**Product**
A two-axis cantilever XY robot with cable chains, for light work inside guarded machines: dispensing, screwdriving, inspection, transfer.

**Who needs it**
Small machine builders, who buy from our dealers and fit it themselves. They want one tested unit that bolts down and plugs in. Mid-priced: cost matters, but not ahead of service life.

**Targets**
- 500 a year
- Travel 300 mm (X) and 150 mm (Y), both level; 500 mm/s on each
- Payload 5 kg anywhere in the travel, at 4 m/s² or more
- Repeatability ±0.05 mm
- Tool centre reaches at least 240 mm from the base's centreline
- At least 60 mm clear height under the overhang
- Everything, at any point of travel, within 600 mm across, 800 mm along X and 320 mm high
- 18 kg at most, so one fitter can lift it
- 5,000 km of travel per axis before guides or drive parts are replaced
- An overrun at full speed, even with the drives dead, must not bring metal against metal

**Must fit**
- Machine bed: M5 screws from below, two rows 85 mm apart, 100 mm pitch
- Tool: upright face, four M5 on 95 x 70 mm, two 5 mm pins 95 mm apart
- Tool connection: 12-pole M12, 24 V 1.5 A and ten signals
- Drives (220 V), controller and safety relay stay in the customer's cabinet. All leads to it but a fixed earth wire unplug at the base, and no plug fits a wrong socket.

**Environment and standards**
- Indoors, dry, light dust, 5 to 40 °C, two shifts
- Protective earthing to IEC 60204-1

**Service**
- Regreasing and wear parts with hand tools, on the bed

**Our shop and suppliers**
Turning and milling centres, saws, presses, an assembly and test room. Regular suppliers for castings, mouldings, sheet metal, extrusions, gears, springs, coatings, circuit boards, cable sets and motion components.

**Design reasoning**

## What the overhang asks for

The tool carriage, its bracket and the payload come to about 6.2 kg. The arm with the Y axis adds about 7.5 kg, so X moves 13.7 kg. I set the drives to 5 m/s²: X needs 13.7 x 5 = 69 N, Y needs 6.2 x 5 = 31 N.

With the tool 272.5 mm out, the payload alone puts 49 N x (272.5 + 27) / 54 = 272 N on the nearer X rail, the rails being 54 mm apart. The arm's own weight about doubles that. The X guides are therefore the heavily loaded pieces, not the motors.

## Layout

X lies flat on the bed. An arm on its carriage carries the Y module on edge, so the tool face stands upright.

| Choice | Option | At 5 m/s², 500 mm/s and 240 mm reach | Result |
|---|---|---|---|
| Drive | Toothed belt, 100 mm per turn | X: 69 x 0.1 / 2π = 1.1 N m at only 300 rpm; a 200 W servo is rated at 0.64, and the load has about 100 times its rotor's inertia, so it needs a reducer or a bigger servo | Loses |
| | Ball screw, lead 10 | 0.14 N m at 80% efficiency; 500 mm/s is 3,000 rpm | Chosen |
| Y module | Flat, without an arm | 42 mm of depth against sag, and an angle plate for the tool | Loses |
| | On edge, on an arm | 127 mm of depth | Chosen |
| Y motor | In line, outboard | 127 left of centre + 240 reach + 70 to the module's end + 64 coupling room + 12 plate + 92 motor: 605 mm across; a shorter coupling would barely fit, and the servo hangs at the arm's far end | Loses |
| | In line, inboard | Underside 126 mm above the bed: at the end of X travel it hits the wiring box, 159 mm high, unless box and shelf reach further back | Loses |
| | Folded back over a belt | 517 mm across, belt housing 271 mm high | Chosen |

X has length to spare, so its motor stays in line and saves a belt.

## One module section, two lengths

Both axes share a 102 x 42 mm body section, 556 and 286 mm long. That is 421 m of profile a year, enough for a die of our own. Steel bodies would add about 5 kg and break the mass limit.

A fixed cover closes the top. The carriage reaches round it with two ears, 2.5 mm clear on each side, up to a table 70 mm above the base. The carriages also share a profile. A keel under each lies against the guide blocks of one master rail and squares it.

X has long MGN12H blocks 74 mm apart, Y has MGN12C blocks 39 mm apart. I estimate 6,000 km for the X guides at rated load and thrust.

## Screws, motors and stopping

The screws are 16 x 10, rolled, C7. A preloaded 7001 pair fixes the drive end and a 6000 floats at the other. With a 13.5 mm root and 480 mm between bearings, the X screw whirls near 11,000 rpm, well above 3,000.

| Axis | Needed at 5 m/s² | Rated thrust | Peak thrust |
|---|---|---|---|
| X, 200 W, 0.64 N m | 69 N | 320 N | 960 N |
| Y, 100 W, 0.32 N m | 31 N | 160 N | 475 N |

The margin covers screw and rotor inertia, friction and, above all, stopping. A limit sensor trips 1 mm past the stroke, and peak torque should stop the axis in 6 mm more. The bumpers touch at 10 mm (X) and 8 mm (Y). If the drives are dead, I estimate that they squeeze by 4.4 of their 8 mm and 2.9 of their 5 mm. Level axes need no brakes.

The Y belt is HTD 3M, 9 mm wide, on two 24-tooth pulleys 90 mm apart. At peak torque it pulls 0.96 N m / 11.5 mm = 83 N. The servo slides ±2 mm to tension it.

A turned housing, pressed into the X motor plate and slipped over the bearing block's pilot, centres the X servo on its screw.

## Arm

The arm is a hollow extrusion, 30 mm thick on a 90 mm foot. The payload's weight, taken at the tool face 85 mm off the arm's middle, twists it with 49 x 0.085 = 4.2 N m, which closed cells take far better than an open angle. Beyond the X carriage the foot is cut back to 45 mm, because the Y limit sensors hang beside it.

## Pieces

| Pieces | Material | Process |
|---|---|---|
| Bodies, covers, carriages, arm, chain supports | Aluminium 6063-T6 | Extruded, sawn; all but the supports milled or drilled |
| Bearing blocks, end, motor and belt plates, belt cover, motor clamp | Aluminium 6061-T6 | Milled |
| Coupling housing | Aluminium 6061-T6 | Turned, window milled |
| Bearing retainers | Steel 11SMnPb30 | Turned, drilled |
| Y end cap | ABS | Injection moulded, 1° draft |
| Chain brackets; hangers | Steel S355 | Laser cut; brackets bent |
| Arm plates; side nuts | Steel DC01 | Laser cut; nuts tapped |
| Sensor flags | Stainless 304 | Laser cut, formed |
| Wiring box base and lid | Aluminium 5052-H32, bare | Laser cut, bent |
| Sensor board | FR4 | Etched, soldered |

Extrusion puts slots and ears in for nothing, so milling is left for rail seats, bores and faces. Bought: servos, screws, guides, bearings, coupling, belt and pulleys, chains, sensors, bumpers, connectors and fasteners.

## Cables

The X chain is 61 mm wide and carries Y power, Y encoder, three sensor leads, an earth wire and the tool cable. The Y chain, 38 mm wide, carries only the tool cable. Bend radii of 60 and 70 mm are at least nine times the 6.5 mm cables.

A box on the X chain's support holds six M12 sockets, no two alike in code and poles. Its base is one bare aluminium piece with five earth studs, one conductor on each. Wires of 4 mm² go on to the X body and the arm, and toothed washers bond the lid. The tool's socket is clamped under the Y chain bracket, behind the tool face.

## Assembly and service

1. Slide nut strips into the body, screw down the rails and slide on their blocks.
2. On the bench, join carriage, screw, nut and both bearing blocks.
3. Lower this group onto its dowels, push the keel against the master blocks and tighten.
4. Fit motors, covers and sensors; then the X support, arm, Y module and chains.
5. Lay in the cables and close the box last.

A cover lifts 3 mm and slides out between the ears. To grease a nut, take off the X end plate or the Y cap and run the carriage up; the gun passes through the bearing block. The belt lies behind four M3 screws and one cable saddle.

## Check against the brief

| Target | Verdict |
|---|---|
| 500 a year, mid-priced | Processes suit the volume; not costed |
| Travel 300 x 150 mm | Met: strokes of 300 and 150 mm, with 10 and 8 mm more before the bumpers touch |
| 500 mm/s | Met at 3,000 rpm |
| 5 kg at 4 m/s² | Thrust met, at 5 m/s²; guides and arm to be tested |
| ±0.05 mm | Not shown: the nuts' play and the give of belt, guides and arm must be worked out, then tested |
| Reach 240 mm | Met: 272.5 mm |
| 60 mm under the overhang | Met: 70 mm |
| 600 x 800 x 320 mm | Met: about 517 x 705 x 283 mm, with both chains at their furthest |
| 18 kg | Estimated at 14 to 16 kg; to be weighed |
| 5,000 km | X guides estimated at 6,000 km; Y guides, screws, bearings and belt still to be calculated; all to be tested |
| Overrun | To be tested |
| Bed, tool face, tool socket | Met: M5 rows 85 mm apart at 100 mm pitch; four M5 on 95 x 70 mm, pins 95 mm apart; 12-pole M12, 1.5 A |
| Plugs | Met: six different sockets |
| Light dust, 5 to 40 °C | To be tested |
| IEC 60204-1 | Bonding laid out; to be tested |
| Hand-tool service | Met for nut grease and belt; open for greasing the guides, whose blocks need nipples and a way to them that aren't in the model yet; to be tested for changing guides and screws, which come out only with the arm or the tool off |

Weak spots:
- On edge, the Y module's upper side gap opens upward: 14.5 mm between body and cover. A dropped screw can fall in. This stays open: the gap needs a brush strip that lets the carriage pass, and none is drawn so far.
- Only 0.8 mm of metal lies outside the carriages' outer guide screws. They only clamp; the keel locates. The drawing must still limit how far these holes may drift.
- The Y bracket's screw and some slot screws clamp less than one diameter, so they need thread locker.
- The belt cover is milled from solid, which wastes metal; at 500 a year I expect a casting tool to cost more.
- Chain links of 36.7 mm pitch make a slightly faceted bend.

design.py (build123d, millimetres) builds the pieces and their assembly, and ends with product, the parts list, where each made piece names the folder of its shop programs. Its other words: bodies: what moves as one, the first standing still; joins: how the copies of a body hold; joints: a tree, each at 0 in the pose drawn; loops: pins that close a linkage; couples: gears, screws, belts and cables; cables: drawn only; order: each copy with the way it comes from, and how far; show: about six seconds of the product at work; stands: false if it is held, hung or bolted down; mounted: what a wall, door or bench holds; carries: the load of its use; yearly: how many are made in a year; spec: the ratings, loads, sizes and flows of such a product; drives: what moves each axis; tools: tool points with their payload; unit: two parts of one bought reducer or screw. Part 1 of 4:

FILE: design.py
"""Two-axis cantilever robot: two covered ball screw modules of the 102 mm size, an extruded arm and two cable chains."""
import math
from collections import namedtuple
from functools import cache

from build123d import *


UP, DOWN, AHEAD, BACK, RIGHT, LEFT = (0, 0, 1), (0, 0, -1), (0, 1, 0), (0, -1, 0), (1, 0, 0), (-1, 0, 0)
SIDES = (-1, 1)
ON_PLANE, UNDER_PLANE = (Align.CENTER, Align.CENTER, Align.MIN), (Align.CENTER, Align.CENTER, Align.MAX)

# Screws (ISO 261, ISO 273)
PITCH = {3: 0.5, 4: 0.7, 5: 0.8}
CLEAR = {3: 3.4, 4: 4.5, 5: 5.5}
HEAD_BORE = {3: 6.2, 4: 8, 5: 10}
HEAD_DEPTH = {3: 3.5, 4: 4.5, 5: 6}
SINK = 6.72  # ISO 10642 M3
LEAD_IN = 0.5
DOWEL_GRIP, DOWEL_PLAY = 0.02, 0.03  # a dowel's hole is under size where it is pressed in, and over size in the mate
H7 = 0.01  # a tool's dowel holes, 5 H7 of ISO 286
BARB = 0.25
K5 = 0.005  # journals, ISO 286

# A module: x across, y along it from the fixed bearing block, z up from its base
X_STROKE = 300
Y_STROKE = 150
LEAD = 10
AXIS_Z = 35
FIXED_T, FLOAT_T = 15, 11
Y_EARS = 90
X_EARS, Y_CORE = 130, 84  # lengths of the carriages; the Y carriage's ears reach past its core, beside the bearing blocks
# A limit sensor trips 1 past the stroke, and peak torque stops an axis from 500 mm/s in 6 more, delays included.
# An axis that coasts on with the torque off squeezes its bumpers by 4.4 (X) or 2.9 (Y), and meets nothing else.
X_OVERTRAVEL, Y_OVERTRAVEL = 10, 8
X_BUFFER, Y_BUFFER = 8, 5  # how far the bumpers stand out of the carriage
X_ROOM, Y_ROOM = X_EARS / 2 + X_BUFFER + X_OVERTRAVEL, Y_CORE / 2 + Y_BUFFER + Y_OVERTRAVEL
X_HOME, Y_HOME = FIXED_T + X_ROOM, FIXED_T + Y_ROOM
X_LENGTH, Y_LENGTH = X_HOME + X_STROKE + X_ROOM + FLOAT_T, Y_HOME + Y_STROKE + Y_ROOM + FLOAT_T
COUPLING_ROOM = 64

# Body
BODY_HALF, BODY_H, BODY_EDGE = 51, 42, 1.5
RELIEF_HALF, RELIEF = 25, 0.7
FLOOR_HALF, FLOOR_Z, LEDGE_IN, LEDGE_Z, WALL_IN, BOSS_IN, RIM_IN = 16, 4.5, 19, 10, 46, 40.8, 42.5
BOSS_Z = (21, 23.5, 29, 31)
SLOT_Z, SLOT_OPEN, SLOT_LIP, SLOT_ROOM, SLOT_DEPTH = 34.3, 3.4, 2, 6.2, 5.5
SEAT_Z, SEAT_PLAY = 9, 0.4
PORTS = [(side * 44, z) for side in SIDES for z in (5.5, 25.5)]
PORT_DEPTH = 11
MOUNT_X = 42.5
Y_MOUNTS = (36, 236)
X_MOUNTS = range(-26, 500, 100)
BASE_DOWELS = [(-MOUNT_X, y, 0) for y in (61, 211)]
BODY_EARTH = (BODY_HALF, 150, 26.3)
LEAD_Z = 16  # the sensors' leads run along the body's side at this height
LEAD_HOLE_D, LEAD_HOLE, LEAD_EXIT = 11, (-BODY_HALF, -14, LEAD_Z), (36.5, 15.5)  # ways of the X sensors' leads

# Cover
COVER_Z, COVER_T, COVER_FLAT, COVER_HALF, COVER_EDGE_Z, COVER_EDGE_T = 66, 3, 27, 40.5, 59, 2.5
COVER_SCREW_X, COVER_PLAY = 15, 0.5

# Guides. X carries the cantilever on long blocks, far apart: with the rated load at full reach they last
# 6000 km at rated thrust, and twice that at the 5 m/s2 that the drives are set to
RAIL_X, RAIL_W, RAIL_H, RAIL_PITCH, RAIL_END, RAIL_START, RAIL_SEAT, RAIL_THREAD = 27, 12, 8, 25, 15, 17, 3.5, 5.5
BLOCK_W, BLOCK_H, BLOCK_GAP, BLOCK_THREAD, BLOCK_SPAN = 27, 13, 3, 3.5, 20
Guide = namedtuple("Guide", "name length steel span places grams")  # a block's length, that of its steel, its holes along the rail, and where the blocks stand
X_GUIDE, Y_GUIDE = Guide("MGN12H", 45.4, 32.4, 20, (-42, 32), 54), Guide("MGN12C", 34.7, 21.7, 15, (-24.5, 14.5), 34)

# Carriages, of one extrusion
TABLE_Z, EAR_IN, EAR_OUT, EAR_FOOT_Z, WING_HALF = 70, 43, 52, 53, 50
WING_Z, DECK_Z, CORE_HALF, KEEL_Z, BLOCK_SEAT_Z, CUT_BACK_HALF = 43, 55, 39.5, 14.5, 44, 41
KEEL_HALF, KEEL_RELIEF, KEEL_LEAD = RAIL_X - BLOCK_W / 2, 0.3, 1  # the keel lies against the master rail's blocks and clears the others
UNDER_Z = SEAT_Z + BLOCK_H
EAR_X = (EAR_IN + EAR_OUT) / 2
SHAFT_ROOM, NOTCH_HALF, SPINE_HALF, SPINE_Z = 26, 16.5, 13, 57
CHAMBER_W, CHAMBER_H, CHAMBER_Z, CHAMBER_R = 10, 12, 46, 2
TOOL_HOLES = [(side * EAR_X, y, TABLE_Z) for side in SIDES for y in (-35, 35)]
TOOL_DOWELS = [(side * EAR_X, 0, TABLE_Z) for side in SIDES]
TOOL_THREAD, DOWEL_DEPTH, DOWEL_SLOT = 12, 7, 6
BRACKET_HOLE_Y, BRACKET_HOLE_Z = 25, 57.3  # the chain bracket's screw, outboard of the middle
BRACKET_DOWEL_L, BRACKET_DOWEL_OUT, BRACKET_DOWEL_HOLE = 10, 2.2, 4.1  # as far inboard, a dowel that ends inside the bracket's foot keeps it from turning
FLAG_HOLE_Y, FLAG_HOLE_Z = 12, 61.5
BUMPER_D, BUMPER_L, BUMPER_Z, BUMPER_ROOM, STEM_D, STEM_L = 10, 20, 30.5, 13, 5, 5  # a bumper has room to bulge in its pocket

# Ball screw 16 x 10 and its bearings. The screw's ends and the nut's narrow flange are made to order
SCREW_D, ROOT_D, JOURNAL_D, STUB_D, STUB_END, FLAT_DEPTH = 16, 13.5, 12, 10, -35, 0.5
NUT_D, NUT_L, FLANGE_D, FLANGE_W, FLANGE_T, NUT_PCD, NUT_THREAD = 28, 37, 48, 31, 10, 38, 9
NUT_SEAT_D = NUT_D + 0.3  # the nut centres itself next to the floating bearing before its flange is tightened
NIPPLE, NIPPLE_H, NIPPLE_L = (0, -NUT_PCD / 2, FLANGE_T), 1.5, 4  # at the top of the flange's face
NUT_HOLES = [(NUT_PCD / 2 * math.cos(math.radians(a)), NUT_PCD / 2 * math.sin(math.radians(a))) for a in (60, 120, 240, 300)]
KEY_WAY, GREASE_WAY = 5.5, 8  # holes in the float block, in line with the flange's screws and the nipple
FIXED_D, FLOAT_D, BEARING_W = 28, 26, 8  # 7001 and 6000
LIP_D, LIP_T, HUB_D, HUB_H, HUB_PLAY = 24, 2, 44, 4, 0.04
LIP_RELIEF, LIP_BORE, COLLAR_D, COLLAR_L, LOCK_NUT_L = 0.5, 16, 17, 5, 11  # block and retainer close in on shaft and lock nut, and shield the bearings' seals
PAIR_Y = FIXED_T - LIP_T - 2 * BEARING_W
FLOAT_INSET, END_PLAY = 3, 1
CLIP_T, CLIP_GROOVE = 1, 9.6  # DIN 471, 10
RETAINER_D, RETAINER_RELIEF, RETAINER_BORE, RETAINER_T, RETAINER_PCD, RETAINER_THREAD = 43.6, 23, COLLAR_D + 0.8, 3, 35, 8
RETAINER_GAP = 0.3  # it stands off the block, so that it clamps the outer rings whatever their width
RETAINER_HOLES = [(RETAINER_PCD / 2 * math.cos(math.radians(a)), RETAINER_PCD / 2 * math.sin(math.radians(a))) for a in range(45, 360, 90)]
END_FOOT, END_WAIST_Z, END_WAIST_R, END_SCREW_X, END_DOWEL_X, END_SEAT_Z, COVER_THREAD = 32.5, 14, 7, 28.5, 22, 43, 8
END_THREAD, END_DRILL, END_DOWEL_IN = 7.1, 8.2, 5  # the blocks' holes in the body are blind, and the threaded ones have a flat floor

# End plates and cap
PLATE_HALF, PLATE_SHOULDER_Z, PLATE_INSET, PLATE_R, PLATE_NOTCH, PLATE_NOTCH_H, PLATE_NOTCH_R = 50, 44.5, 0.5, 3, 45.6, 7.6, 1.7
END_PLATE_T, MOTOR_PLATE_T = 8, 12
CAP_H, CAP_CROWN, CAP_R, CAP_CORNER, CAP_DRAFT = 9, 420, 5.5, 6, 1
CAP_WALL, CAP_BOSS = 2, 8.6

# Servos: flange, length, pilot, bolt circle, shaft diameter and length
Servo = namedtuple("Servo", "frame length pilot pcd shaft reach")
X_SERVO = Servo(60, 80, 50, 70, 14, 30)
Y_SERVO = Servo(38, 92, 30, 45, 8, 25)
SERVO_FLANGE, SHIELD_T, SEAM, Y_ENCODER = 6.3, 5.3, 0.4, 68
PILOT_H, OUTLET, OUTLET_L, X_ENCODER = 3, 10, 14, 58
X_SERVO_Y = -COUPLING_ROOM - MOTOR_PLATE_T
CABLE_D, CABLE_PITCH = 6.5, 9  # power, encoder and tool cables
X_OUTLETS, Y_OUTLETS = ((44, 15), (64, 15)), ((52, CABLE_PITCH / 2), (72, -CABLE_PITCH / 2))  # power and encoder: along and across the side
SQUARE_NUT, SQUARE_NUT_T = 5.5, 1.8  # DIN 562 M3: the Y servo's corner reliefs keep them from turning
COUPLING_D, COUPLING_HUB, COUPLING_JAWS, COUPLING_SCREW = 30, 12, 11, 10.5
# The coupling's housing is pressed into the motor plate and slips over the fixed block's pilot: it centres the X servo on the screw
SLEEVE_D, SLEEVE_SEAT, SLEEVE_GRIP, SLEEVE_IN, SLEEVE_GAP = 50, 48, 0.05, 8, 0.3
WINDOW_FROM, WINDOW_L, WINDOW_FLOOR = 7, 33, 14  # the key reaches the coupling's screws through it

# Belt stage: HTD 3M, 24 teeth, belt 252 x 9
BELT_PITCH, TEETH, BELT_L, BELT_W, BELT_BACK, CORD = 3, 24, 252, 9, 1.3, 0.38
CENTRES = (BELT_L - TEETH * BELT_PITCH) / 2
PULLEY_D, GROOVE_R, GROOVE_DEPTH, TIP_R = TEETH * BELT_PITCH / math.pi - 2 * CORD, 0.91, 1.28, 0.3
PULLEY_W, RIM_D, RIM_T, PULLEY_HUB_D, PULLEY_HUB_L = 9.5, 27, 1, 20, 8
PULLEY_Y = PULLEY_W - Y_SERVO.reach
TENSION_TRAVEL, WEB_T, CLAMP_L, CLAMP_W, CLAMP_T, CLAMP_R, CLAMP_BORE, CLAMP_PLAY, CLAMP_ROOM = 2, 4, 44, 42, 7, 5, 28.5, 0.1, 4
# Belt housing
HOUSING_TOP, BELT_PLATE_T, BELT_PLATE_R, LID_H, LID_R = 125.5, 11.5, 1.5, 40, 3
LID_WALL, LID_FRONT, LID_END, LID_POCKET_R, LID_SEAT, LID_THREAD = 2.5, 5, 9, 8.5, 24, 8
HOUSING_Z = 59.5  # the housing's front: the cables that cross it stay behind the tool's face
HOUSING_L, HOUSING_W = HOUSING_TOP + BODY_HALF, HOUSING_Z - PLATE_INSET
HOUSING_MID = ((HOUSING_TOP - BODY_HALF) / 2, (HOUSING_Z + PLATE_INSET) / 2)
LID_SCREWS = [(HOUSING_MID[0] + a * (HOUSING_L - LID_END) / 2, HOUSING_MID[1] + b * 14.5) for a in SIDES for b in SIDES]
TENSION_SCREW = (HOUSING_TOP, -WEB_T - CLAMP_T / 2, AXIS_Z)
SADDLE_L, SADDLE_W, SADDLE_H, SADDLE_SPAN, SADDLE_THREAD = 36, 10, 10, 28, 7
LID_SADDLE, LID_SADDLE_SLOPE = (56.5, -18, HOUSING_Z), 55  # the Y servo's cables climb across the belt cover

# Slot sensors and flag
SENSOR_W, SENSOR_T, SENSOR_Z, SENSOR_EAR, SENSOR_HOLES, FORK, FORK_Z = 13.3, 7, (23.7, 49.6), 3, 7, (4, 9), 40.4
FLAG_T, FLAG_R, FLAG_TOP, FLAG_STEP_Z, FLAG_TIP_Z = 0.61, 0.65, 66, 52.2, 42
FLAG_W, FLAG_TAB_W, FLAG_TAB_H = 16, 33, 9
FLAG_OUT = BODY_HALF + sum(FORK) / 2 - FLAG_T / 2 - EAR_OUT
SENSOR_TRIP, HOME_SENSOR = FLAG_W / 2 + 1, 30
BOOT, BOOT_D, BOOT_L = (7, SENSOR_T / 2, 27.3), 4.5, 6  # a sensor's lead leaves it toward the motor, through a moulded boot
STRIP_L, STRIP_T, STRIP_R, STRIP_W = 22, 3.04, 1, 5.8
LEAD_D, LEAD_PITCH, CLIP_PITCH, CLIP_STAND, GATHER = 3, 3.2, 70, 3, 58  # the leads' clips; one gathers all three this far before home

# Arm: x as in the product, y from the middle of its wall, z up from the X carriage
ARM_X0, ARM_L, ARM_H, FOOT_T, ARM_CHAMFER, ARM_BLEND, FOOT_WIDE, FOOT_R = -53.5, 354, 127, 16, 3.7, 2, 56, 22.5
ARM_X1 = ARM_X0 + ARM_L
ARM_HALF, FOOT_HALF, ARM_BACK, ARM_FRONT, ARM_ROOF, ARM_WEB, ARM_FLOOR, VOID_R = 15, 45, 3, 5, 3.5, 9, 20, 1
FOOT_VOID, FOOT_VOID_W, FOOT_VOID_H = (11.5, 7.25), 14, 7.5
ARM_SLOTS, ARM_SLOT_OPEN = (50.5, 105.5), 6.3
ARM_SLOT_LIP, ARM_SLOT_ROOM, ARM_SLOT_DEPTH, ARM_SLOT_WALL = 2, 12.4, 7.6, 2
Y_START, Y_HEIGHT = 52.5, 75.5
ARM_PORTS = [(side * 7.5, z) for z in (15.5, Y_HEIGHT) for side in SIDES]
ARM_THREAD = 9.5
ARM_MOUNTS = [(Y_START + y, -ARM_HALF, Y_HEIGHT + side * MOUNT_X) for y in Y_MOUNTS for side in SIDES]
ARM_DOWELS = [(Y_START + y, ARM_HALF, Y_HEIGHT + x) for x, y, _ in BASE_DOWELS]
# What holds the cables on the arm stands far enough from the belt cover to let it come off
ARM_EARTH, ARM_EARTH_SLOPE, ARM_SADDLE = (-35, ARM_HALF, 62), 24, (-38, ARM_HALF, Y_HEIGHT + SADDLE_SPAN / 2)
WALL_CLIP, FOOT_CLIP = (-44, ARM_HALF, 38), (-12, ARM_HALF + LEAD_Z, FOOT_T)
SHEET_T, SHEET_R, CORNER_R = 1.9, 1.6, 2
ARM_PLATE_Z, ARM_PLATE_HALF, ARM_NOTCH_H, ARM_NOTCH = (7, 125), 14, 10.3, 6

# Chain support: 70 x 15, slots as (opening, lip, room, straight depth, depth, floor)
SUPPORT_W, SUPPORT_H, SUPPORT_R, SUPPORT_PORT = 70, 15, 2.3, 4.2
TOP_SLOT, EDGE_SLOT, UNDER_SLOT = (8, 2.2, 16.2, 5.3, 8.7, 10.8), (6.4, 2.6, 11.6, 4.6, 6.7, 6), (5.8, 1.8, 11.8, 3.7, 5.9, 7.2)
TOP_SLOT_X, SUPPORT_PORTS = 15, [(-24.4, 4.3), (0, 10.7), (24.4, 4.3)]
X_SUPPORT_Z, Y_SUPPORT_Z, Y_SUPPORT_X0, Y_SUPPORT_L = 7, 25, -44, 334
X_SUPPORT_Y0, X_SUPPORT_L, X_HANGERS = 30, 560, (70, 295, 520)
HANGER_W, HANGER_T, HANGER_Z, HANGER_R, Y_HANGERS = 30, 3.04, (1, 31.5), 2.5, (-2.5, 250.5)
HANGER_LOW, HANGER_HIGH, HANGER_MID = SUPPORT_H / 2, SLOT_Z - X_SUPPORT_Z, ARM_SLOTS[0] - Y_SUPPORT_Z
SlotNut = namedtuple("SlotNut", "d length wide thick rib rise")  # the rib stands in the slot's opening
TOP_NUT, ARM_NUT, EDGE_NUT = SlotNut(5, 12, 14, 3.2, 7.7, 1.9), SlotNut(5, 12, 11.6, 3.6, 6, 1.7), SlotNut(3, 10, 10, 2.2, 6, 1.2)
SLOT_STOP_X, SLOT_STOP_L = 278.5, 12  # a jack screw shuts the outer slot: its tip bears on the slot's floor, and its head stands free

# Cable chains
LINK_H, X_LINK_W, PIN_D, PIVOT_Z, END_PIECE_L, END_PIECE_TIP, END_SCREW = 24.4, 61, 10, 12.8, 38, 10, 4.5
X_BEND, Y_BEND = 60, 70  # the chains are bought in the radius that they are mounted at, so their links stand on their stops and the upper runs stay level
LINK_P, LINK_WALL, LINK_LID, LINK_PLAY, STOP_PLAY, END_PIECE_T = 36.7, 5.7, 1.8, 0.2, 0.2, 3
X_LINKS, Y_LINKS = 11, 15  # the Y chain is 550 long
Y_LINK_W, Y_CHAIN_SHIFT = 38, 11  # the narrower Y chain leaves the outer slot free for hose clips
X_FIXED_HOLES, X_MOVING_HOLES = [(-26, side * TOP_SLOT_X) for side in SIDES], [(x, 18.5) for x in (-END_SCREW, -17.5)]
Y_FIXED_HOLES, Y_MOVING_HOLES = [(x, TOP_SLOT_X - Y_CHAIN_SHIFT) for x in (-26, -13)], [(-END_SCREW, side * 7) for side in SIDES]
# Each lane has a post on both end pieces; the cable lies on it, and a tie goes round both through a tunnel
LANE_PITCH, POST_L, POST_W, POST_T, TUNNEL, TIE_W, TIE_T = 9.5, 6, 4, 2, 3, 2.5, 1
X_LANES = POWER_LANE, ENCODER_LANE, LEADS_LANE, EARTH_LANE, TOOL_LANE = tuple(k * LANE_PITCH for k in range(-2, 3))
POST_X = POST_L / 2 - END_PIECE_L
X_BRACKET_Z, X_BRACKET_TIP, X_BRACKET_LEG = 98.5, -127, 69.3
X_BRACKET_Y, X_MOVING_PIVOT, X_FIXED_PIVOT = (-63, 14), -60, 215
X_BRACKET_R, Y_BRACKET_R = 2.9, 3.5  # bends of one and a half thicknesses
Y_BRACKET_T, Y_BRACKET_W, Y_BRACKET_TOP, Y_BRACKET_CORNER = 2.28, 60, 132.5, 5  # it carries 5 N of chain and is no handle
Y_BRACKET_FOOT, Y_BRACKET_TIP, Y_BRACKET_BACK, DRIVER_WAY = 51, -78, 1, 6  # its web stands back from the tool's face
# The tool cable ends in a moulded M12 socket, which faces outboard from a saddle clamp under the top leg, far behind the tool's face
OUTLET_D, OUTLET_GRIP, OUTLET_BOOT, OUTLET_NUT_D, OUTLET_NUT_L, OUTLET_Y, OUTLET_Z = 14, 30, 5, 15, 11, 1, -8
STRAP_W, STRAP_T, STRAP_SPAN, STRAP_L = 12, 1, 30, 42
STRAP_H = 13.5  # inside: the saddle is shallower than the socket's soft grip, and squeezes it as its ears seat
Y_FIXED_PIVOT, Y_MOVING_PIVOT = -1, 13

# Wiring box with the base's sockets: x across, y from its front, z up from the chain support. It is bare aluminium, and its
# base is one piece that carries every socket and earth stud. The lid is its outer side and its top
BOX_HALF, BOX_H, BOX_L, BOX_T, BOX_LID_T, BOX_SHIFT, BOX_Y = 28, 136, 150, 1.52, 1.21, 1.5, 440
BOX_LIP, FLOOR_GAP, FLOOR_TIP, BOX_RELIEF, BOX_LID_GAP = 17, 4, -26, 5, 2
BOX_FEET = [(side * TOP_SLOT_X - BOX_SHIFT, y, BOX_T) for y in (11, 124) for side in SIDES]
BOX_NUTS, CLINCH_D, STANDOFF_D, STUD_D = [(BOX_T - BOX_HALF, y, z) for y in (10, BOX_L - 10) for z in (20, 105)], 5.4, 4.2, 4
BOARD_Y, BOARD_Z, BOARD_T, BOARD_W, BOARD_L, BOARD_HOLE = 18, 6, 1.6, 45, 99, 3.2
BOARD_HOLES = [(side * 18.5, y) for y in (4.5, BOARD_L - 4.5) for side in SIDES]
BOARD_INPUTS, BOARD_OUTPUT, HEADER_H = [(side * 10, y) for y in (16, 36, 56) for side in SIDES], (0, 76), 7
STANDOFFS = [(x, BOARD_Y + y, 0) for x, y in BOARD_HOLES]
ENTRY_W, ENTRY_H, ENTRY_Z, LOW_ROW, HIGH_ROW = 40, 21, 31, 26, 36
FRONT_CABLES, FRONT_LEADS = [(x, HIGH_ROW) for x in (-13, -4, 13)], [(x, LOW_ROW) for x in (-9, -4.5, 0)]  # Y power, Y encoder, tool; Y sensors
REAR_CABLES, REAR_LEADS = [(-9, LOW_ROW), (-15, HIGH_ROW)], [(x, LOW_ROW) for x in (14.5, 5.5, 10)]  # X power, X encoder; X sensors
# M12 sockets of IEC 61076-2, put in from inside on an M16 neck with a flat: Y and X power, Y and X encoder, sensors and tool
SOCKETS = [(side * 13, z) for z in (60, 90, 120) for side in SIDES]
NECK_D, NECK_L, NECK_FLAT, NECK_PLAY, SOCKET_TAIL, SOCKET_NUT = 16, 7, 7.2, 0.1, 14, 3
# One conductor on each earth stud. Outside: the arm's, the X body's and the cabinet's; inside: those of both power sockets
OUTER_STUDS, INNER_STUDS = [(x, 0, 75) for x in (0, 15, -15)], [(BOX_HALF - BOX_T, 80, z) for z in (75, 60)]
BOND_D, PIGTAIL_D, WASHER_T, LUG_T, LUG_L, BARREL_WALL = 4.2, 2.4, 0.5, 0.8, 16, 1  # earth wires of 4 and 0.75 mm2

# Where the links stand
X_POSE = 75  # from the front end of the X travel
ARM_Y = FLOAT_T + X_ROOM + X_POSE
ARM = Pos(0, ARM_Y, TABLE_Z)
Module = namedtuple("Module", "name frame stroke length home carriage ears core buffer guide")
X = Module("X", Location((0, X_LENGTH, 0), (0, 0, 180)), X_STROKE, X_LENGTH, X_HOME, X_LENGTH - ARM_Y, X_EARS, X_EARS, X_BUFFER, X_GUIDE)
Y = Module("Y", ARM * Plane((Y_START, ARM_HALF, Y_HEIGHT), x_dir=UP, z_dir=AHEAD).location, Y_STROKE, Y_LENGTH, Y_HOME, Y_HOME, Y_EARS, Y_CORE, Y_BUFFER, Y_GUIDE)
MODULES = (X, Y)
X_CHAIN_X, Y_CHAIN_Y = -BODY_HALF - HANGER_T - SUPPORT_W / 2, -ARM_HALF - HANGER_T - SUPPORT_W / 2 + Y_CHAIN_SHIFT
X_SUPPORT = Pos(X_CHAIN_X, X_SUPPORT_Y0, X_SUPPORT_Z)
Y_SUPPORT = ARM * Location((Y_SUPPORT_X0, Y_CHAIN_Y - Y_CHAIN_SHIFT, Y_SUPPORT_Z), (0, 0, -90))
BOX = X_SUPPORT * Pos(BOX_SHIFT, BOX_Y - X_SUPPORT_Y0, SUPPORT_H)
Chain = namedtuple("Chain", "name frame links radius reach way width bend lanes fixed_holes moving_holes")
X_CHAIN = Chain("X", X_SUPPORT * Location((0, X_FIXED_PIVOT - X_SUPPORT_Y0, SUPPORT_H + PIVOT_Z), (0, 0, -90)), X_LINKS, (TABLE_Z + X_BRACKET_Z - X_SUPPORT_Z - SUPPORT_H) / 2 - PIVOT_Z,
                X_FIXED_PIVOT - ARM_Y - X_MOVING_PIVOT, -1, X_LINK_W, X_BEND, X_LANES, tuple(X_FIXED_HOLES), tuple(X_MOVING_HOLES))
Y_CHAIN = Chain("Y", ARM * Pos(Y_FIXED_PIVOT, Y_CHAIN_Y, Y_SUPPORT_Z + SUPPORT_H + PIVOT_Z), Y_LINKS, (Y_HEIGHT + Y_BRACKET_TOP - Y_SUPPORT_Z - SUPPORT_H) / 2 - PIVOT_Z,
                Y_START + Y_HOME + Y_MOVING_PIVOT - Y_FIXED_PIVOT, 1, Y_LINK_W, Y_BEND, (0,), tuple(Y_FIXED_HOLES), tuple(Y_MOVING_HOLES))
CHAINS = (X_CHAIN, Y_CHAIN)


def facing(point, out=UP):
    """A place on a face; its z points out of the metal."""
    return Plane(point, z_dir=out).location


def mouths(points, out=UP):
    return Locations(*[facing(p, out) for p in points])


def across(points, y):
    """Points (x, z) of a section, on the face at y."""
    return [(x, y, z) for x, z in points]


def on_axis(points, y, x=0):
    """Points about the screw's or a motor's axis, on the face at y."""
    return [(x + a, y, AXIS_Z + b) for a, b in points]


def both_sides(half):
    """A symmetric outline from its right half, listed from the bottom up."""
    return half + [(-x, z) for x, z in reversed(half)]


def near(corners, points):
    return [v for v in corners if any(math.dist((v.X, v.Y), p) < 0.01 for p in points)]


def hole(d, depth):
    Cylinder(d / 2, depth, align=UNDER_PLANE, mode=Mode.SUBTRACT)


def countersink(d, depth):
    Cone(d / 2 - depth, d / 2, depth, align=UNDER_PLANE, mode=Mode.SUBTRACT)


def seat(d, depth):
    """A bore with its lead-in."""
    hole(d, depth)
    countersink(d + 2 * LEAD_IN, LEAD_IN)


def tapped(d, depth):
    """A blind thread; the tap drill goes two pitches deeper."""
    hole(d, depth)
    hole(d - PITCH[d], depth + 2 * PITCH[d])


def reamed(d, depth):
    """A blind dowel hole; the drill goes 1 deeper."""
    seat(d, depth)
    hole(round(d) - 0.2, depth + 1)


def counterbored(d, through, depth=None):
    hole(CLEAR[d], through)
    hole(HEAD_BORE[d], depth or HEAD_DEPTH[d])


def bolt_circle(servo):
    half = servo.pcd / 2 * math.cos(math.radians(45))
    return [(a * half, b * half) for a in SIDES for b in SIDES]


def rail_holes(m):
    return range(RAIL_END, round(m.length - FLOAT_T - RAIL_START - RAIL_END), RAIL_PITCH)


def rail_length(m):
    return rail_holes(m)[-1] + RAIL_END


def rail_threads(m):
    return [(side * RAIL_X, RAIL_START + y, SEAT_Z) for side in SIDES for y in rail_holes(m)]


def block_feet(m, x):
    """Screws or dowels, x from the middle, under the fixed block and then the float block."""
    return [(side * x, y, SEAT_Z) for y in (FIXED_T / 2, m.length - FLOAT_T / 2) for side in SIDES]


def guide_blocks(m):
    return [(side * RAIL_X, y) for side in SIDES for y in m.guide.places]


def guide_holes(guide):
    return [(a * BLOCK_SPAN / 2, b * guide.span / 2) for a in SIDES for b in SIDES]


def guide_screws(m):
    return [(x + dx, y + dy, DECK_Z) for x, y in guide_blocks(m) for dx, dy in guide_holes(m.guide)]


def flange_y(m):
    return m.core / 2 - FLANGE_T


def bumper_seats(m, end):
    """The floors of the pockets in one end of a carriage."""
    return [(side * RAIL_X, end * (m.core / 2 + m.buffer - BUMPER_L), BUMPER_Z) for side in SIDES]


def cover_screws(m):
    return [(side * COVER_SCREW_X, y, COVER_Z) for y in (FIXED_T / 2, m.length - FLOAT_T / 2) for side in SIDES]


def sensor_places(m):
    """Near limit, home and far limit."""
    return (m.home - SENSOR_TRIP, m.home + HOME_SENSOR, m.home + m.stroke + SENSOR_TRIP)


def clip_places(m):
    """The clips of the far sensor's lead."""
    _, home, far = sensor_places(m)
    return range(round(home) + 10, round(far) - 40, CLIP_PITCH)


def saddle_holes(place):
    return [tuple((place * Pos(0, side * SADDLE_SPAN / 2, 0)).position) for side in SIDES]


def ear_holes(side, y, z):
    return [(side * EAR_OUT, k * y, z) for k in SIDES]


# ---------------------------------------------------------------- the modules


def body_section():
    low, high, lip, floor = SLOT_Z - SLOT_OPEN / 2, SLOT_Z + SLOT_OPEN / 2, BODY_HALF - SLOT_LIP, BODY_HALF - SLOT_DEPTH
    under, over = SLOT_Z - SLOT_ROOM / 2, SLOT_Z + SLOT_ROOM / 2
    with BuildSketch() as section:
        Polygon(*both_sides([
            (RELIEF_HALF - RELIEF, RELIEF), (RELIEF_HALF, 0), (BODY_HALF - BODY_EDGE, 0), (BODY_HALF, BODY_EDGE),
            (BODY_HALF, low), (lip, low), (lip, under), (floor, under), (floor, over), (lip, over), (lip, high), (BODY_HALF, high),
            (BODY_HALF, BODY_H - BODY_EDGE), (BODY_HALF - BODY_EDGE, BODY_H), (RIM_IN, BODY_H),
            (RIM_IN, BOSS_Z[3]), (BOSS_IN, BOSS_Z[2]), (BOSS_IN, BOSS_Z[1]), (WALL_IN, BOSS_Z[0]),
            (WALL_IN, LEDGE_Z), (LEDGE_IN, LEDGE_Z), (FLOOR_HALF, FLOOR_Z)]), align=None)
    return section.sketch


def module_body(m, start, mounts, far_screw):
    shoulder = RAIL_X + RAIL_W / 2
    with BuildPart() as body:
        extrude(Plane.XZ.offset(-start) * body_section(), m.length - start, dir=AHEAD)
        with Locations((-SEAT_PLAY / 2, start, SEAT_Z)):  # rail seats; the master rail lies against the shoulder on +x
            Box(2 * shoulder + SEAT_PLAY, m.length - start, LEDGE_Z, align=(Align.CENTER, Align.MIN, Align.MIN), mode=Mode.SUBTRACT)
        with mouths(rail_threads(m)):
            tapped(3, RAIL_THREAD)
        with mouths(block_feet(m, END_SCREW_X)):
            hole(4, END_THREAD)
            hole(4 - PITCH[4], END_DRILL)
        with mouths(block_feet(m, END_DOWEL_X)):
            reamed(4 - DOWEL_GRIP, END_DOWEL_IN)
        with mouths([(side * MOUNT_X, y, 0) for side in SIDES for y in mounts], DOWN):
            hole(5, LEDGE_Z)
        with mouths(BASE_DOWELS, DOWN):
            seat(5 - DOWEL_GRIP, LEDGE_Z)
        with mouths(across(PORTS, start), BACK):
            tapped(4, PORT_DEPTH)
        with mouths(across(PORTS, m.length), AHEAD):
            tapped(far_screw, PORT_DEPTH)
    return body.part


def make_x_body():
    with BuildPart() as body:
        add(module_body(X, -COUPLING_ROOM, X_MOUNTS, 4))
        with mouths([LEAD_HOLE], LEFT):
            seat(LEAD_HOLE_D, BODY_HALF - BOSS_IN)
        with mouths([BODY_EARTH], RIGHT):
            hole(4, BODY_HALF - BOSS_IN)
    return body.part


def make_y_body():
    return module_body(Y, 0, Y_MOUNTS, 3)


def cover_section():
    with BuildSketch() as section:
        Polygon(*both_sides([(COVER_FLAT, COVER_Z - COVER_T), (COVER_HALF, COVER_EDGE_Z - COVER_EDGE_T), (COVER_HALF, COVER_EDGE_Z), (COVER_FLAT, COVER_Z)]), align=None)
    return section.sketch


def module_cover(m, start):
    with BuildPart() as cover:
        extrude(Plane.XZ.offset(-start - COVER_PLAY) * cover_section(), m.length - start - 2 * COVER_PLAY, dir=AHEAD)
        with mouths(cover_screws(m)):
            hole(CLEAR[3], COVER_T)
            countersink(SINK, (SINK - CLEAR[3]) / 2)
    return cover.part


def make_x_cover():
    return module_cover(X, -COUPLING_ROOM)


def make_y_cover():
    return module_cover(Y, 0)


def carriage_section():
    with BuildSketch() as section:
        Polygon(*both_sides([
            (KEEL_HALF - KEEL_LEAD, KEEL_Z), (KEEL_HALF, KEEL_Z + KEEL_LEAD), (KEEL_HALF, UNDER_Z), (CORE_HALF, UNDER_Z), (CORE_HALF, WING_Z), (WING_HALF, WING_Z),
            (WING_HALF, EAR_FOOT_Z - (EAR_OUT - WING_HALF)), (EAR_OUT, EAR_FOOT_Z), (EAR_OUT, TABLE_Z), (EAR_IN, TABLE_Z), (EAR_IN, DECK_Z),
            (SPINE_HALF, DECK_Z), (SPINE_HALF, SPINE_Z)]), align=None)
        with Locations((0, AXIS_Z)):
            Circle(SHAFT_ROOM / 2, mode=Mode.SUBTRACT)
        with Locations(*[(side * RAIL_X, CHAMBER_Z) for side in SIDES]):
            RectangleRounded(CHAMBER_W, CHAMBER_H, CHAMBER_R, mode=Mode.SUBTRACT)
    return section.sketch


def module_carriage(m):
    with BuildPart() as carriage:
        extrude(Plane.XZ * carriage_section(), m.ears / 2, both=True)
        with Locations((-KEEL_HALF, 0, KEEL_Z)):
            Box(2 * KEEL_RELIEF, m.ears, UNDER_Z - KEEL_Z, align=ON_PLANE, mode=Mode.SUBTRACT)
        with Locations((0, flange_y(m), 0)):  # notch for the nut's flange
            Box(2 * NOTCH_HALF, m.ears, TABLE_Z, align=(Align.CENTER, Align.MIN, Align.MIN), mode=Mode.SUBTRACT)
        with mouths([(0, flange_y(m), AXIS_Z)], AHEAD):
            seat(NUT_SEAT_D, NUT_L + 1)
        with mouths(on_axis(NUT_HOLES, flange_y(m)), AHEAD):
            tapped(4, NUT_THREAD)
        with mouths(guide_screws(m)):
            counterbored(3, DECK_Z - UNDER_Z, DECK_Z - BLOCK_SEAT_Z)
        with mouths(TOOL_HOLES):
            tapped(5, TOOL_THREAD)
        for side in SIDES:
            with mouths(bumper_seats(m, side), (0, side, 0)):
                Cylinder(BUMPER_ROOM / 2, BUMPER_L, align=ON_PLANE, mode=Mode.SUBTRACT)
                seat(STEM_D, STEM_L + 1)
            with mouths(ear_holes(side, FLAG_HOLE_Y, FLAG_HOLE_Z), (side, 0, 0)):
                hole(3, EAR_OUT - EAR_IN)
    return carriage.part


def make_x_carriage():
    with BuildPart() as carriage:
        add(module_carriage(X))
        with mouths(TOOL_DOWELS):
            reamed(5 - DOWEL_GRIP, DOWEL_DEPTH)
    return carriage.part


def dowel_slot():
    with BuildSketch(Plane(TOOL_DOWELS[1])) as slot:
        SlotOverall(DOWEL_SLOT, 5 + H7)
    return slot.sketch


BRACKET_DOWEL, BRACKET_SCREW = ear_holes(1, BRACKET_HOLE_Y, BRACKET_HOLE_Z)


def make_y_carriage():
    """A tool's two 5 m6 pins go into a hole and a slot by hand."""
    with BuildPart() as carriage:
        add(module_carriage(Y))
        with Locations(*[(0, side * Y_EARS / 2, 0) for side in SIDES]):
            Box(2 * CUT_BACK_HALF, Y_EARS - Y_CORE, TABLE_Z, align=ON_PLANE, mode=Mode.SUBTRACT)
        with mouths(TOOL_DOWELS[:1]):
            reamed(5 + H7, DOWEL_DEPTH)
        extrude(dowel_slot(), DOWEL_DEPTH, dir=DOWN, mode=Mode.SUBTRACT)
        chamfer(carriage.edges(Select.LAST).group_by(Axis.Z)[-1], LEAD_IN)
        with mouths([BRACKET_SCREW], RIGHT):
            hole(4, EAR_OUT - EAR_IN)
        with mouths([BRACKET_DOWEL], RIGHT):
            seat(4 - DOWEL_GRIP, EAR_OUT - EAR_IN)
    return carriage.part


def block_outline():
    with BuildSketch() as outline:
        Polygon(*both_sides([(END_FOOT, SEAT_Z), (END_FOOT, END_WAIST_Z), (CORE_HALF, END_WAIST_Z + CORE_HALF - END_FOOT),
                             (CORE_HALF, COVER_EDGE_Z - COVER_EDGE_T), (COVER_FLAT - 1, COVER_Z - COVER_T)]), align=None)
        fillet(near(outline.vertices(), [(side * END_FOOT, END_WAIST_Z) for side in SIDES]), END_WAIST_R)
    return outline.sketch


def block_row(thick, x, z):
    return [(side * x, thick / 2, z) for side in SIDES]


def end_block(thick):
    """What both bearing blocks have: y = 0 is the outer face, and the carriage's bumpers meet the inner one."""
    top = COVER_Z - COVER_T
    with BuildPart() as block:
        extrude(Plane.XZ * block_outline(), thick, dir=AHEAD)
        with mouths(block_row(thick, END_SCREW_X, top)):
            counterbored(4, top - SEAT_Z, top - END_SEAT_Z)
        with mouths(block_row(thick, COVER_SCREW_X, top)):
            tapped(3, COVER_THREAD)
        with mouths(block_row(thick, END_DOWEL_X, SEAT_Z), DOWN):
            reamed(4 + DOWEL_PLAY, DOWEL_DEPTH)
    return block.part


def make_fixed_block():
    with BuildPart() as block:
        add(end_block(FIXED_T))
        with mouths([(0, 0, AXIS_Z)], BACK):  # pilot for the coupling's housing or the belt plate
            Cylinder((HUB_D - HUB_PLAY) / 2, HUB_H, align=ON_PLANE)
        chamfer(block.faces().sort_by(Axis.Y)[0].outer_wire().edges(), LEAD_IN)
        with mouths([(0, -HUB_H, AXIS_Z)], BACK):
            seat(FIXED_D, HUB_H + FIXED_T - LIP_T)
            hole(LIP_D, HUB_H + FIXED_T - LIP_T + LIP_RELIEF)
            hole(LIP_BORE, HUB_H + FIXED_T)
        with mouths(on_axis(RETAINER_HOLES, -HUB_H), BACK):
            tapped(3, RETAINER_THREAD)
    return block.part


def make_float_block():
    with BuildPart() as block:
        add(end_block(FLOAT_T))
        with mouths([(0, FLOAT_T, AXIS_Z)], AHEAD):
            seat(FLOAT_D, FLOAT_T)
        with mouths(on_axis(NUT_HOLES, FLOAT_T), AHEAD):
            hole(KEY_WAY, FLOAT_T)
        with mouths(on_axis([(0, NUT_PCD / 2)], FLOAT_T), AHEAD):
            hole(GREASE_WAY, FLOAT_T)
    return block.part


SPIGOT_D, SPIGOT_H, SPIGOT_EDGE = FIXED_D - 0.1, HUB_H + PAIR_Y + RETAINER_GAP, 0.3


def make_retainer():
    """z = 0 faces the block; the spigot below it bears on the outer rings."""
    with BuildPart() as retainer:
        Cylinder(RETAINER_D / 2, RETAINER_T, align=ON_PLANE)
        Cylinder(SPIGOT_D / 2, SPIGOT_H, align=UNDER_PLANE)
        chamfer(retainer.faces().sort_by(Axis.Z)[0].edges(), SPIGOT_EDGE)
        hole(RETAINER_RELIEF, SPIGOT_H)
        with Locations((0, 0, RETAINER_T)):
            hole(RETAINER_BORE, RETAINER_T)
            with Locations(*RETAINER_HOLES):
                hole(CLEAR[3], RETAINER_T)
                countersink(SINK, (SINK - CLEAR[3]) / 2)
    return retainer.part


def plate_corners(inset=0):
    return both_sides([(PLATE_HALF - inset, PLATE_INSET + inset), (PLATE_HALF - inset, PLATE_SHOULDER_Z - inset / 4),
                       (COVER_HALF - inset * 0.7, COVER_EDGE_Z - PLATE_INSET - inset * 0.7), (COVER_FLAT - inset / 4, COVER_Z - PLATE_INSET - inset)])


def plate_rim():
    with BuildSketch() as rim:
        Polygon(*plate_corners(), align=None)
        fillet(rim.vertices(), PLATE_R)
    return rim.sketch


def plate_notches():
    """Nuts slide through these into the side slots."""
    with BuildSketch() as notches:
        with Locations(*[(side * PLATE_HALF, SLOT_Z) for side in SIDES]):
            RectangleRounded(2 * (PLATE_HALF - PLATE_NOTCH), PLATE_NOTCH_H, PLATE_NOTCH_R)  # corner radius
    return notches.sketch


def plate_outline():
    with BuildSketch() as outline:
        add(plate_rim())
        add(plate_notches(), mode=Mode.SUBTRACT)
    return outline.sketch


def make_end_plate():
    with BuildPart() as plate:
        extrude(Plane.XZ * plate_outline(), END_PLATE_T, dir=AHEAD)
        with mouths(across(PORTS, END_PLATE_T), AHEAD):
            counterbored(4, END_PLATE_T)
    return plate.part


def make_motor_plate():
    """y = 0 carries the X servo."""
    with BuildPart() as plate:
        extrude(Plane.XZ * plate_outline(), MOTOR_PLATE_T, dir=AHEAD)
        with mouths([(0, 0, AXIS_Z)], BACK):
            seat(X_SERVO.pilot, PILOT_H + LEAD_IN)
        with mouths([(0, MOTOR_PLATE_T, AXIS_Z)], AHEAD):
            seat(SLEEVE_SEAT, MOTOR_PLATE_T)
        with mouths(on_axis(bolt_circle(X_SERVO), 0), BACK):
            hole(5, MOTOR_PLATE_T)
        with mouths(across(PORTS, 0), BACK):
            counterbored(4, MOTOR_PLATE_T)
        with mouths(across([LEAD_EXIT], 0), BACK):
            seat(LEAD_HOLE_D, MOTOR_PLATE_T)
    return plate.part


SLEEVE_L = COUPLING_ROOM - SLEEVE_GAP


def make_coupling_housing():
    """z = 0 lies on the motor plate, with the spigot below it; the window opens toward +y."""
    with BuildPart() as housing:
        Cylinder(SLEEVE_D / 2, SLEEVE_L, align=ON_PLANE)
        Cylinder((SLEEVE_SEAT + SLEEVE_GRIP) / 2, SLEEVE_IN, align=UNDER_PLANE)
        chamfer(housing.faces().sort_by(Axis.Z)[0].edges(), LEAD_IN)
        with Locations((0, 0, SLEEVE_L)):
            seat(HUB_D, SLEEVE_L + SLEEVE_IN)
        with Locations((0, WINDOW_FLOOR, WINDOW_FROM)):
            Box(SLEEVE_D, SLEEVE_D, WINDOW_L, align=(Align.CENTER, Align.MIN, Align.MIN), mode=Mode.SUBTRACT)
    return housing.part


def cap_dome(inset):
    """The cap's crowned outside, or with an inset the room in it; z = 0 lies on the body."""
    with BuildPart() as dome:
        with BuildSketch() as outline:
            Polygon(*plate_corners(PLATE_INSET + inset), align=None)
            fillet(outline.vertices(), CAP_CORNER - inset)
        extrude(amount=CAP_H + 1, taper=CAP_DRAFT)
        with BuildSketch(Plane.XZ):
            with Locations((0, CAP_H - CAP_CROWN)):
                Circle(CAP_CROWN - inset)
        extrude(amount=2 * COVER_Z, both=True, mode=Mode.INTERSECT)
        fillet(dome.faces().sort_by(Axis.Z)[-1].edges(), CAP_R - inset)
    return dome.part


def cap_room():
    with BuildPart() as room:
        add(cap_dome(CAP_WALL))
        with Locations(*PORTS):  # screw bosses
            Cone(CAP_BOSS / 2, CAP_BOSS / 2 + CAP_H * math.tan(math.radians(CAP_DRAFT)), CAP_H, align=ON_PLANE, mode=Mode.SUBTRACT)
        fillet([edge for edge in room.edges(Select.NEW) if edge.bounding_box().max.Z > LEAD_IN], CAP_WALL / 4)
    return room.part


def cap_pins():
    with BuildPart() as pins:
        with Locations(*PORTS):
            Cylinder(CLEAR[3] / 2, CAP_WALL, align=ON_PLANE)
            with Locations((0, 0, CAP_WALL)):
                Cone(HEAD_BORE[3] / 2, HEAD_BORE[3] / 2 + CAP_H * math.tan(math.radians(CAP_DRAFT)), CAP_H, align=ON_PLANE)
    return pins.part


def make_end_cap():
    with BuildPart() as cap:
        add(cap_dome(0))
        add(cap_room(), mode=Mode.SUBTRACT)
        add(cap_pins(), mode=Mode.SUBTRACT)
    return cap.part


# ---------------------------------------------------------------- the belt stage


def rounded_box(middle, length, width, radius):
    with BuildSketch() as outline:
        with Locations(middle):
            RectangleRounded(length, width, radius)
    return outline.sketch


def belt_plate_outline():
    return rounded_box(HOUSING_MID, HOUSING_L, HOUSING_W, BELT_PLATE_R)


def clamp_pocket():
    return rounded_box((CENTRES, AXIS_Z), CLAMP_L + 2 * CLAMP_ROOM, CLAMP_W + 2 * CLAMP_PLAY, CLAMP_R)


def motor_slots():
    """The servo's pilot and screws slide in these when the belt is tensioned."""
    with BuildSketch() as slots:
        with Locations((CENTRES, AXIS_Z)):
            SlotCenterToCenter(2 * TENSION_TRAVEL, Y_SERVO.pilot + 0.1)
            with Locations(*bolt_circle(Y_SERVO)):
                SlotCenterToCenter(2 * TENSION_TRAVEL, CLEAR[3] + 0.2)
    return slots.sketch


def make_belt_plate():
    with BuildPart() as plate:
        extrude(Plane.XZ * belt_plate_outline(), BELT_PLATE_T, dir=BACK)
        extrude(Plane.XZ.offset(WEB_T) * clamp_pocket(), BELT_PLATE_T, dir=BACK, mode=Mode.SUBTRACT)
        extrude(Plane.XZ * motor_slots(), WEB_T, dir=BACK, mode=Mode.SUBTRACT)
        with mouths([(0, 0, AXIS_Z)], AHEAD):
            seat(HUB_D, BELT_PLATE_T)
        with mouths(across(PORTS, -BELT_PLATE_T), BACK):
            counterbored(4, BELT_PLATE_T)
        with mouths(across(LID_SCREWS, -BELT_PLATE_T), BACK):
            tapped(3, LID_THREAD)
        with mouths([TENSION_SCREW], RIGHT):
            counterbored(3, HOUSING_TOP - CENTRES - CLAMP_L / 2)
    return plate.part


def lid_outline():
    return rounded_box(HOUSING_MID, HOUSING_L, HOUSING_W, LID_R)


def lid_pocket():
    return rounded_box((HOUSING_MID[0], HOUSING_MID[1] - (LID_FRONT - LID_WALL) / 2), HOUSING_L - 2 * LID_END, HOUSING_W - LID_WALL - LID_FRONT, LID_POCKET_R)


LID_SADDLE_AT = Location(LID_SADDLE, (0, 0, 90 - LID_SADDLE_SLOPE))


def make_belt_cover():
    """y = 0 lies on the belt plate."""
    with BuildPart() as cover:
        with Locations((HOUSING_MID[0], -LID_H / 2, HOUSING_MID[1])):
            Box(HOUSING_L, LID_H, HOUSING_W)
        fillet(cover.edges() - cover.edges().group_by(Axis.Y)[-1], LID_R)
        extrude(Plane.XZ * lid_pocket(), LID_H - LID_WALL, dir=BACK, mode=Mode.SUBTRACT)
        with mouths(across(LID_SCREWS, -LID_H), BACK):
            counterbored(3, LID_H, LID_H - LID_SEAT)
        with mouths(saddle_holes(LID_SADDLE_AT)):
            hole(3, LID_FRONT)
    return cover.part


def clamp_outline():
    return rounded_box((0, 0), CLAMP_L, CLAMP_W, CLAMP_R)


def make_motor_clamp():
    """y = 0 lies in the belt plate's pocket, on the servo's axis."""
    with BuildPart() as clamp:
        extrude(Plane.XZ * clamp_outline(), CLAMP_T, dir=BACK)
        with mouths([(0, 0, 0)], AHEAD):
            hole(CLAMP_BORE, CLAMP_T)
        with mouths(across(bolt_circle(Y_SERVO), 0), AHEAD):
            hole(CLEAR[3], CLAMP_T)
        with mouths([(CLAMP_L / 2, -CLAMP_T / 2, 0)], RIGHT):
            hole(3, CLAMP_L / 2)
    return clamp.part


# ---------------------------------------------------------------- the arm


def arm_corners(foot_half):
    return both_sides([(foot_half, 0), (foot_half, FOOT_T), (ARM_HALF + ARM_CHAMFER, FOOT_T), (ARM_HALF, FOOT_T + ARM_CHAMFER), (ARM_HALF, ARM_H)])

def arm_section():
    """(y, z)"""
    back, front, housing = ARM_BACK - ARM_HALF, ARM_HALF - ARM_FRONT, ARM_SLOT_ROOM + 2 * ARM_SLOT_WALL
    top = FOOT_T + ARM_CHAMFER
    with BuildSketch() as voids:
        for low, high in ((ARM_FLOOR, Y_HEIGHT - ARM_WEB / 2), (Y_HEIGHT + ARM_WEB / 2, ARM_H - ARM_ROOF)):
            with Locations((back, low)):
                Rectangle(front - back, high - low, align=Align.MIN)
        with Locations(*[(-ARM_HALF, z) for z in ARM_SLOTS]):
            Rectangle(2 * (ARM_SLOT_DEPTH + ARM_SLOT_WALL), housing, mode=Mode.SUBTRACT)
        with Locations(*[(side * FOOT_VOID[0], FOOT_VOID[1]) for side in SIDES]):
            Rectangle(FOOT_VOID_W, FOOT_VOID_H)
        fillet(voids.vertices(), VOID_R)
    with BuildSketch() as section:
        Polygon(*arm_corners(FOOT_HALF), align=None)
        fillet(near(section.vertices(), [(-ARM_HALF, top)]), ARM_BLEND)
        add(voids.sketch, mode=Mode.SUBTRACT)
        with Locations(*[(-ARM_HALF, z) for z in ARM_SLOTS]):
            Rectangle(2 * ARM_SLOT_DEPTH, ARM_SLOT_OPEN, mode=Mode.SUBTRACT)
            with Locations(((ARM_SLOT_LIP + ARM_SLOT_DEPTH) / 2, 0)):
                Rectangle(ARM_SLOT_DEPTH - ARM_SLOT_LIP, ARM_SLOT_ROOM, mode=Mode.SUBTRACT)
        chamfer(near(section.vertices(), [(-ARM_HALF, z + side * ARM_SLOT_OPEN / 2) for z in ARM_SLOTS for side in SIDES]), LEAD_IN)
    return section.sketch


ARM_SCREWS = [(x, y, FOOT_T) for x, y, _ in TOOL_HOLES]
FOOT_DOWELS = [(x, y, 0) for x, y, _ in TOOL_DOWELS]
ARM_SADDLE_AT = Plane(ARM_SADDLE, x_dir=RIGHT, z_dir=AHEAD).location


def make_arm():
    with BuildPart() as arm:
        extrude(Plane.YZ.offset(ARM_X0) * arm_section(), ARM_L, dir=RIGHT)
        with BuildSketch():  # the foot is cut back beyond the X carriage
            with Locations(*[(FOOT_WIDE + ARM_L, side * FOOT_HALF) for side in SIDES]):
                SlotOverall(2 * ARM_L, 2 * FOOT_R)
        extrude(amount=FOOT_T, mode=Mode.SUBTRACT)
        with mouths(ARM_SCREWS):
            counterbored(5, FOOT_T)
        with mouths(FOOT_DOWELS, DOWN):
            reamed(5 + DOWEL_PLAY, DOWEL_DEPTH)
        with mouths(ARM_MOUNTS, BACK):
            counterbored(5, 2 * ARM_HALF, 2 * ARM_HALF - ARM_FRONT)
        with mouths(ARM_DOWELS, AHEAD):
            seat(5 + DOWEL_PLAY, ARM_FRONT)
        with mouths([ARM_EARTH], AHEAD):
            hole(4, ARM_FRONT)
        with mouths(saddle_holes(ARM_SADDLE_AT), AHEAD):
            tapped(3, SADDLE_THREAD)
        for x, out in ((ARM_X0, LEFT), (ARM_X1, RIGHT)):
            with mouths([(x, y, z) for y, z in ARM_PORTS], out):
                tapped(4, ARM_THREAD)
    return arm.part


def arm_plate_flat():
    with BuildSketch() as flat:
        with Locations((0, sum(ARM_PLATE_Z) / 2)):
            RectangleRounded(2 * ARM_PLATE_HALF, ARM_PLATE_Z[1] - ARM_PLATE_Z[0], CORNER_R)
        with Locations(*[(-ARM_PLATE_HALF, z) for z in ARM_SLOTS]):
            RectangleRounded(2 * ARM_NOTCH, ARM_NOTCH_H, 1, mode=Mode.SUBTRACT)
        with Locations(*ARM_PORTS):
            Circle(CLEAR[4] / 2, mode=Mode.SUBTRACT)
    return flat.sketch


def make_arm_plate():
    with BuildPart() as plate:
        extrude(arm_plate_flat(), SHEET_T, dir=UP)
    return plate.part


# ---------------------------------------------------------------- chain supports and brackets


def slot_outline(opening, lip, room, straight, depth, floor):
    """A T-slot that opens at y = 0 and lies below it."""
    return both_sides([(floor / 2, -depth), (room / 2, -straight), (room / 2, -lip), (opening / 2, -lip), (opening / 2, 0)])


def support_section():
    with BuildSketch() as section:
        with Locations((0, SUPPORT_H / 2)):
            RectangleRounded(SUPPORT_W, SUPPORT_H, SUPPORT_R)
        with Locations(*[(side * TOP_SLOT_X, SUPPORT_H) for side in SIDES]):
            Polygon(*slot_outline(*TOP_SLOT), align=None, mode=Mode.SUBTRACT)
        for side in SIDES:
            with Locations((side * SUPPORT_W / 2, SUPPORT_H / 2)):
                Polygon(*slot_outline(*EDGE_SLOT), align=None, rotation=-90 * side, mode=Mode.SUBTRACT)
        Polygon(*slot_outline(*UNDER_SLOT), align=None, rotation=180, mode=Mode.SUBTRACT)
        with Locations(*SUPPORT_PORTS):
            Circle(SUPPORT_PORT / 2, mode=Mode.SUBTRACT)
    return section.sketch


def chain_support(length):
    with BuildPart() as support:
        extrude(Plane.XZ * support_section(), length, dir=AHEAD)
    return support.part


def make_x_support():
    return chain_support(X_SUPPORT_L)


def make_y_support():
    return chain_support(Y_SUPPORT_L)


HANGER_LOWS = [(side * SENSOR_HOLES, HANGER_LOW, 0) for side in SIDES]
HANGER_HIGHS = [(side * SENSOR_HOLES, HANGER_HIGH, HANGER_T) for side in SIDES]


def hanger_flat():
    """y runs up from the support's underside. The small upper holes suit a module's slot, the middle one the arm's."""
    with BuildSketch() as flat:
        with Locations((0, sum(HANGER_Z) / 2)):
            RectangleRounded(HANGER_W, HANGER_Z[1] - HANGER_Z[0], HANGER_R)
        with Locations(*[p[:2] for p in HANGER_LOWS + HANGER_HIGHS]):
            Circle(CLEAR[3] / 2, mode=Mode.SUBTRACT)
        with Locations((0, HANGER_MID)):
            Circle(CLEAR[5] / 2, mode=Mode.SUBTRACT)
    return flat.sketch


def make_hanger():
    with BuildPart() as hanger:
        extrude(hanger_flat(), HANGER_T, dir=UP)
        for points, out in ((HANGER_LOWS, DOWN), (HANGER_HIGHS, UP)):
            with mouths(points, out):
                countersink(SINK, (SINK - CLEAR[3]) / 2)
    return hanger.part


STRIP_HOLES = [(side * SENSOR_HOLES, 0, STRIP_T) for side in SIDES]


def make_side_nut():
    with BuildPart() as strip:
        extrude(rounded_box((0, 0), STRIP_L, STRIP_W, STRIP_R), STRIP_T, dir=UP)
        with mouths(STRIP_HOLES):
            hole(3, STRIP_T)
    return strip.part


def bent_section(corners, thick, radius):
    """Sheet along a line of right-angled corners, which is the middle of its thickness."""
    with BuildSketch() as section:
        with BuildLine():
            FilletPolyline(*corners, radius=radius + thick / 2)
        trace(line_width=thick)
    return section.sketch


X_BRACKET_FACE = ARM_X0 - SHEET_T
X_BRACKET_LINE = [(X_BRACKET_TIP, X_BRACKET_Z + SHEET_T / 2), (X_BRACKET_FACE - SHEET_T / 2, X_BRACKET_Z + SHEET_T / 2), (X_BRACKET_FACE - SHEET_T / 2, X_BRACKET_LEG)]
X_BRACKET_TOPS = [(X_CHAIN_X - b, X_MOVING_PIVOT - a, X_BRACKET_Z + SHEET_T) for a, b in X_MOVING_HOLES]
X_BRACKET_SIDES = [(X_BRACKET_FACE - SHEET_T, y, z) for y, z in ARM_PORTS[2:]]


def make_x_bracket():
    """In the arm's frame."""
    with BuildPart() as bracket:
        extrude(Plane.XZ.offset(-X_BRACKET_Y[0]) * bent_section(X_BRACKET_LINE, SHEET_T, X_BRACKET_R), X_BRACKET_Y[1] - X_BRACKET_Y[0], dir=AHEAD)
        fillet(bracket.edges().filter_by(Axis.Z).group_by(Axis.X)[0] + bracket.edges().filter_by(Axis.X).group_by(Axis.Z)[0], CORNER_R)
        with mouths(X_BRACKET_TOPS):
            hole(CLEAR[5], SHEET_T)
        with mouths(X_BRACKET_SIDES, LEFT):
            hole(CLEAR[4], SHEET_T)
    return bracket.part


WEB_Z, TOP_LEG_X, TOP_FACE_X = TABLE_Z - Y_BRACKET_BACK - Y_BRACKET_T / 2, Y_BRACKET_TOP + Y_BRACKET_T / 2, Y_BRACKET_TOP + Y_BRACKET_T
Y_BRACKET_LINE = [(EAR_OUT + Y_BRACKET_T / 2, Y_BRACKET_FOOT), (EAR_OUT + Y_BRACKET_T / 2, WEB_Z), (TOP_LEG_X, WEB_Z), (TOP_LEG_X, Y_BRACKET_TIP)]
DRIVER_HOLE = (TOP_FACE_X, BRACKET_HOLE_Y, BRACKET_HOLE_Z)
Y_BRACKET_TOPS = [(TOP_FACE_X, Y_MOVING_PIVOT + a, Y_CHAIN_Y - ARM_HALF + b) for a, b in Y_MOVING_HOLES]
STRAP_AT = Plane((Y_BRACKET_TOP, Y_MOVING_PIVOT - END_SCREW, OUTLET_Z), x_dir=AHEAD, z_dir=LEFT).location
STRAP_HOLES = [(0, side * STRAP_SPAN / 2, STRAP_T) for side in SIDES]
STRAP_SCREWS = [tuple((STRAP_AT * Pos(x, y, -Y_BRACKET_T)).position) for x, y, _ in STRAP_HOLES]
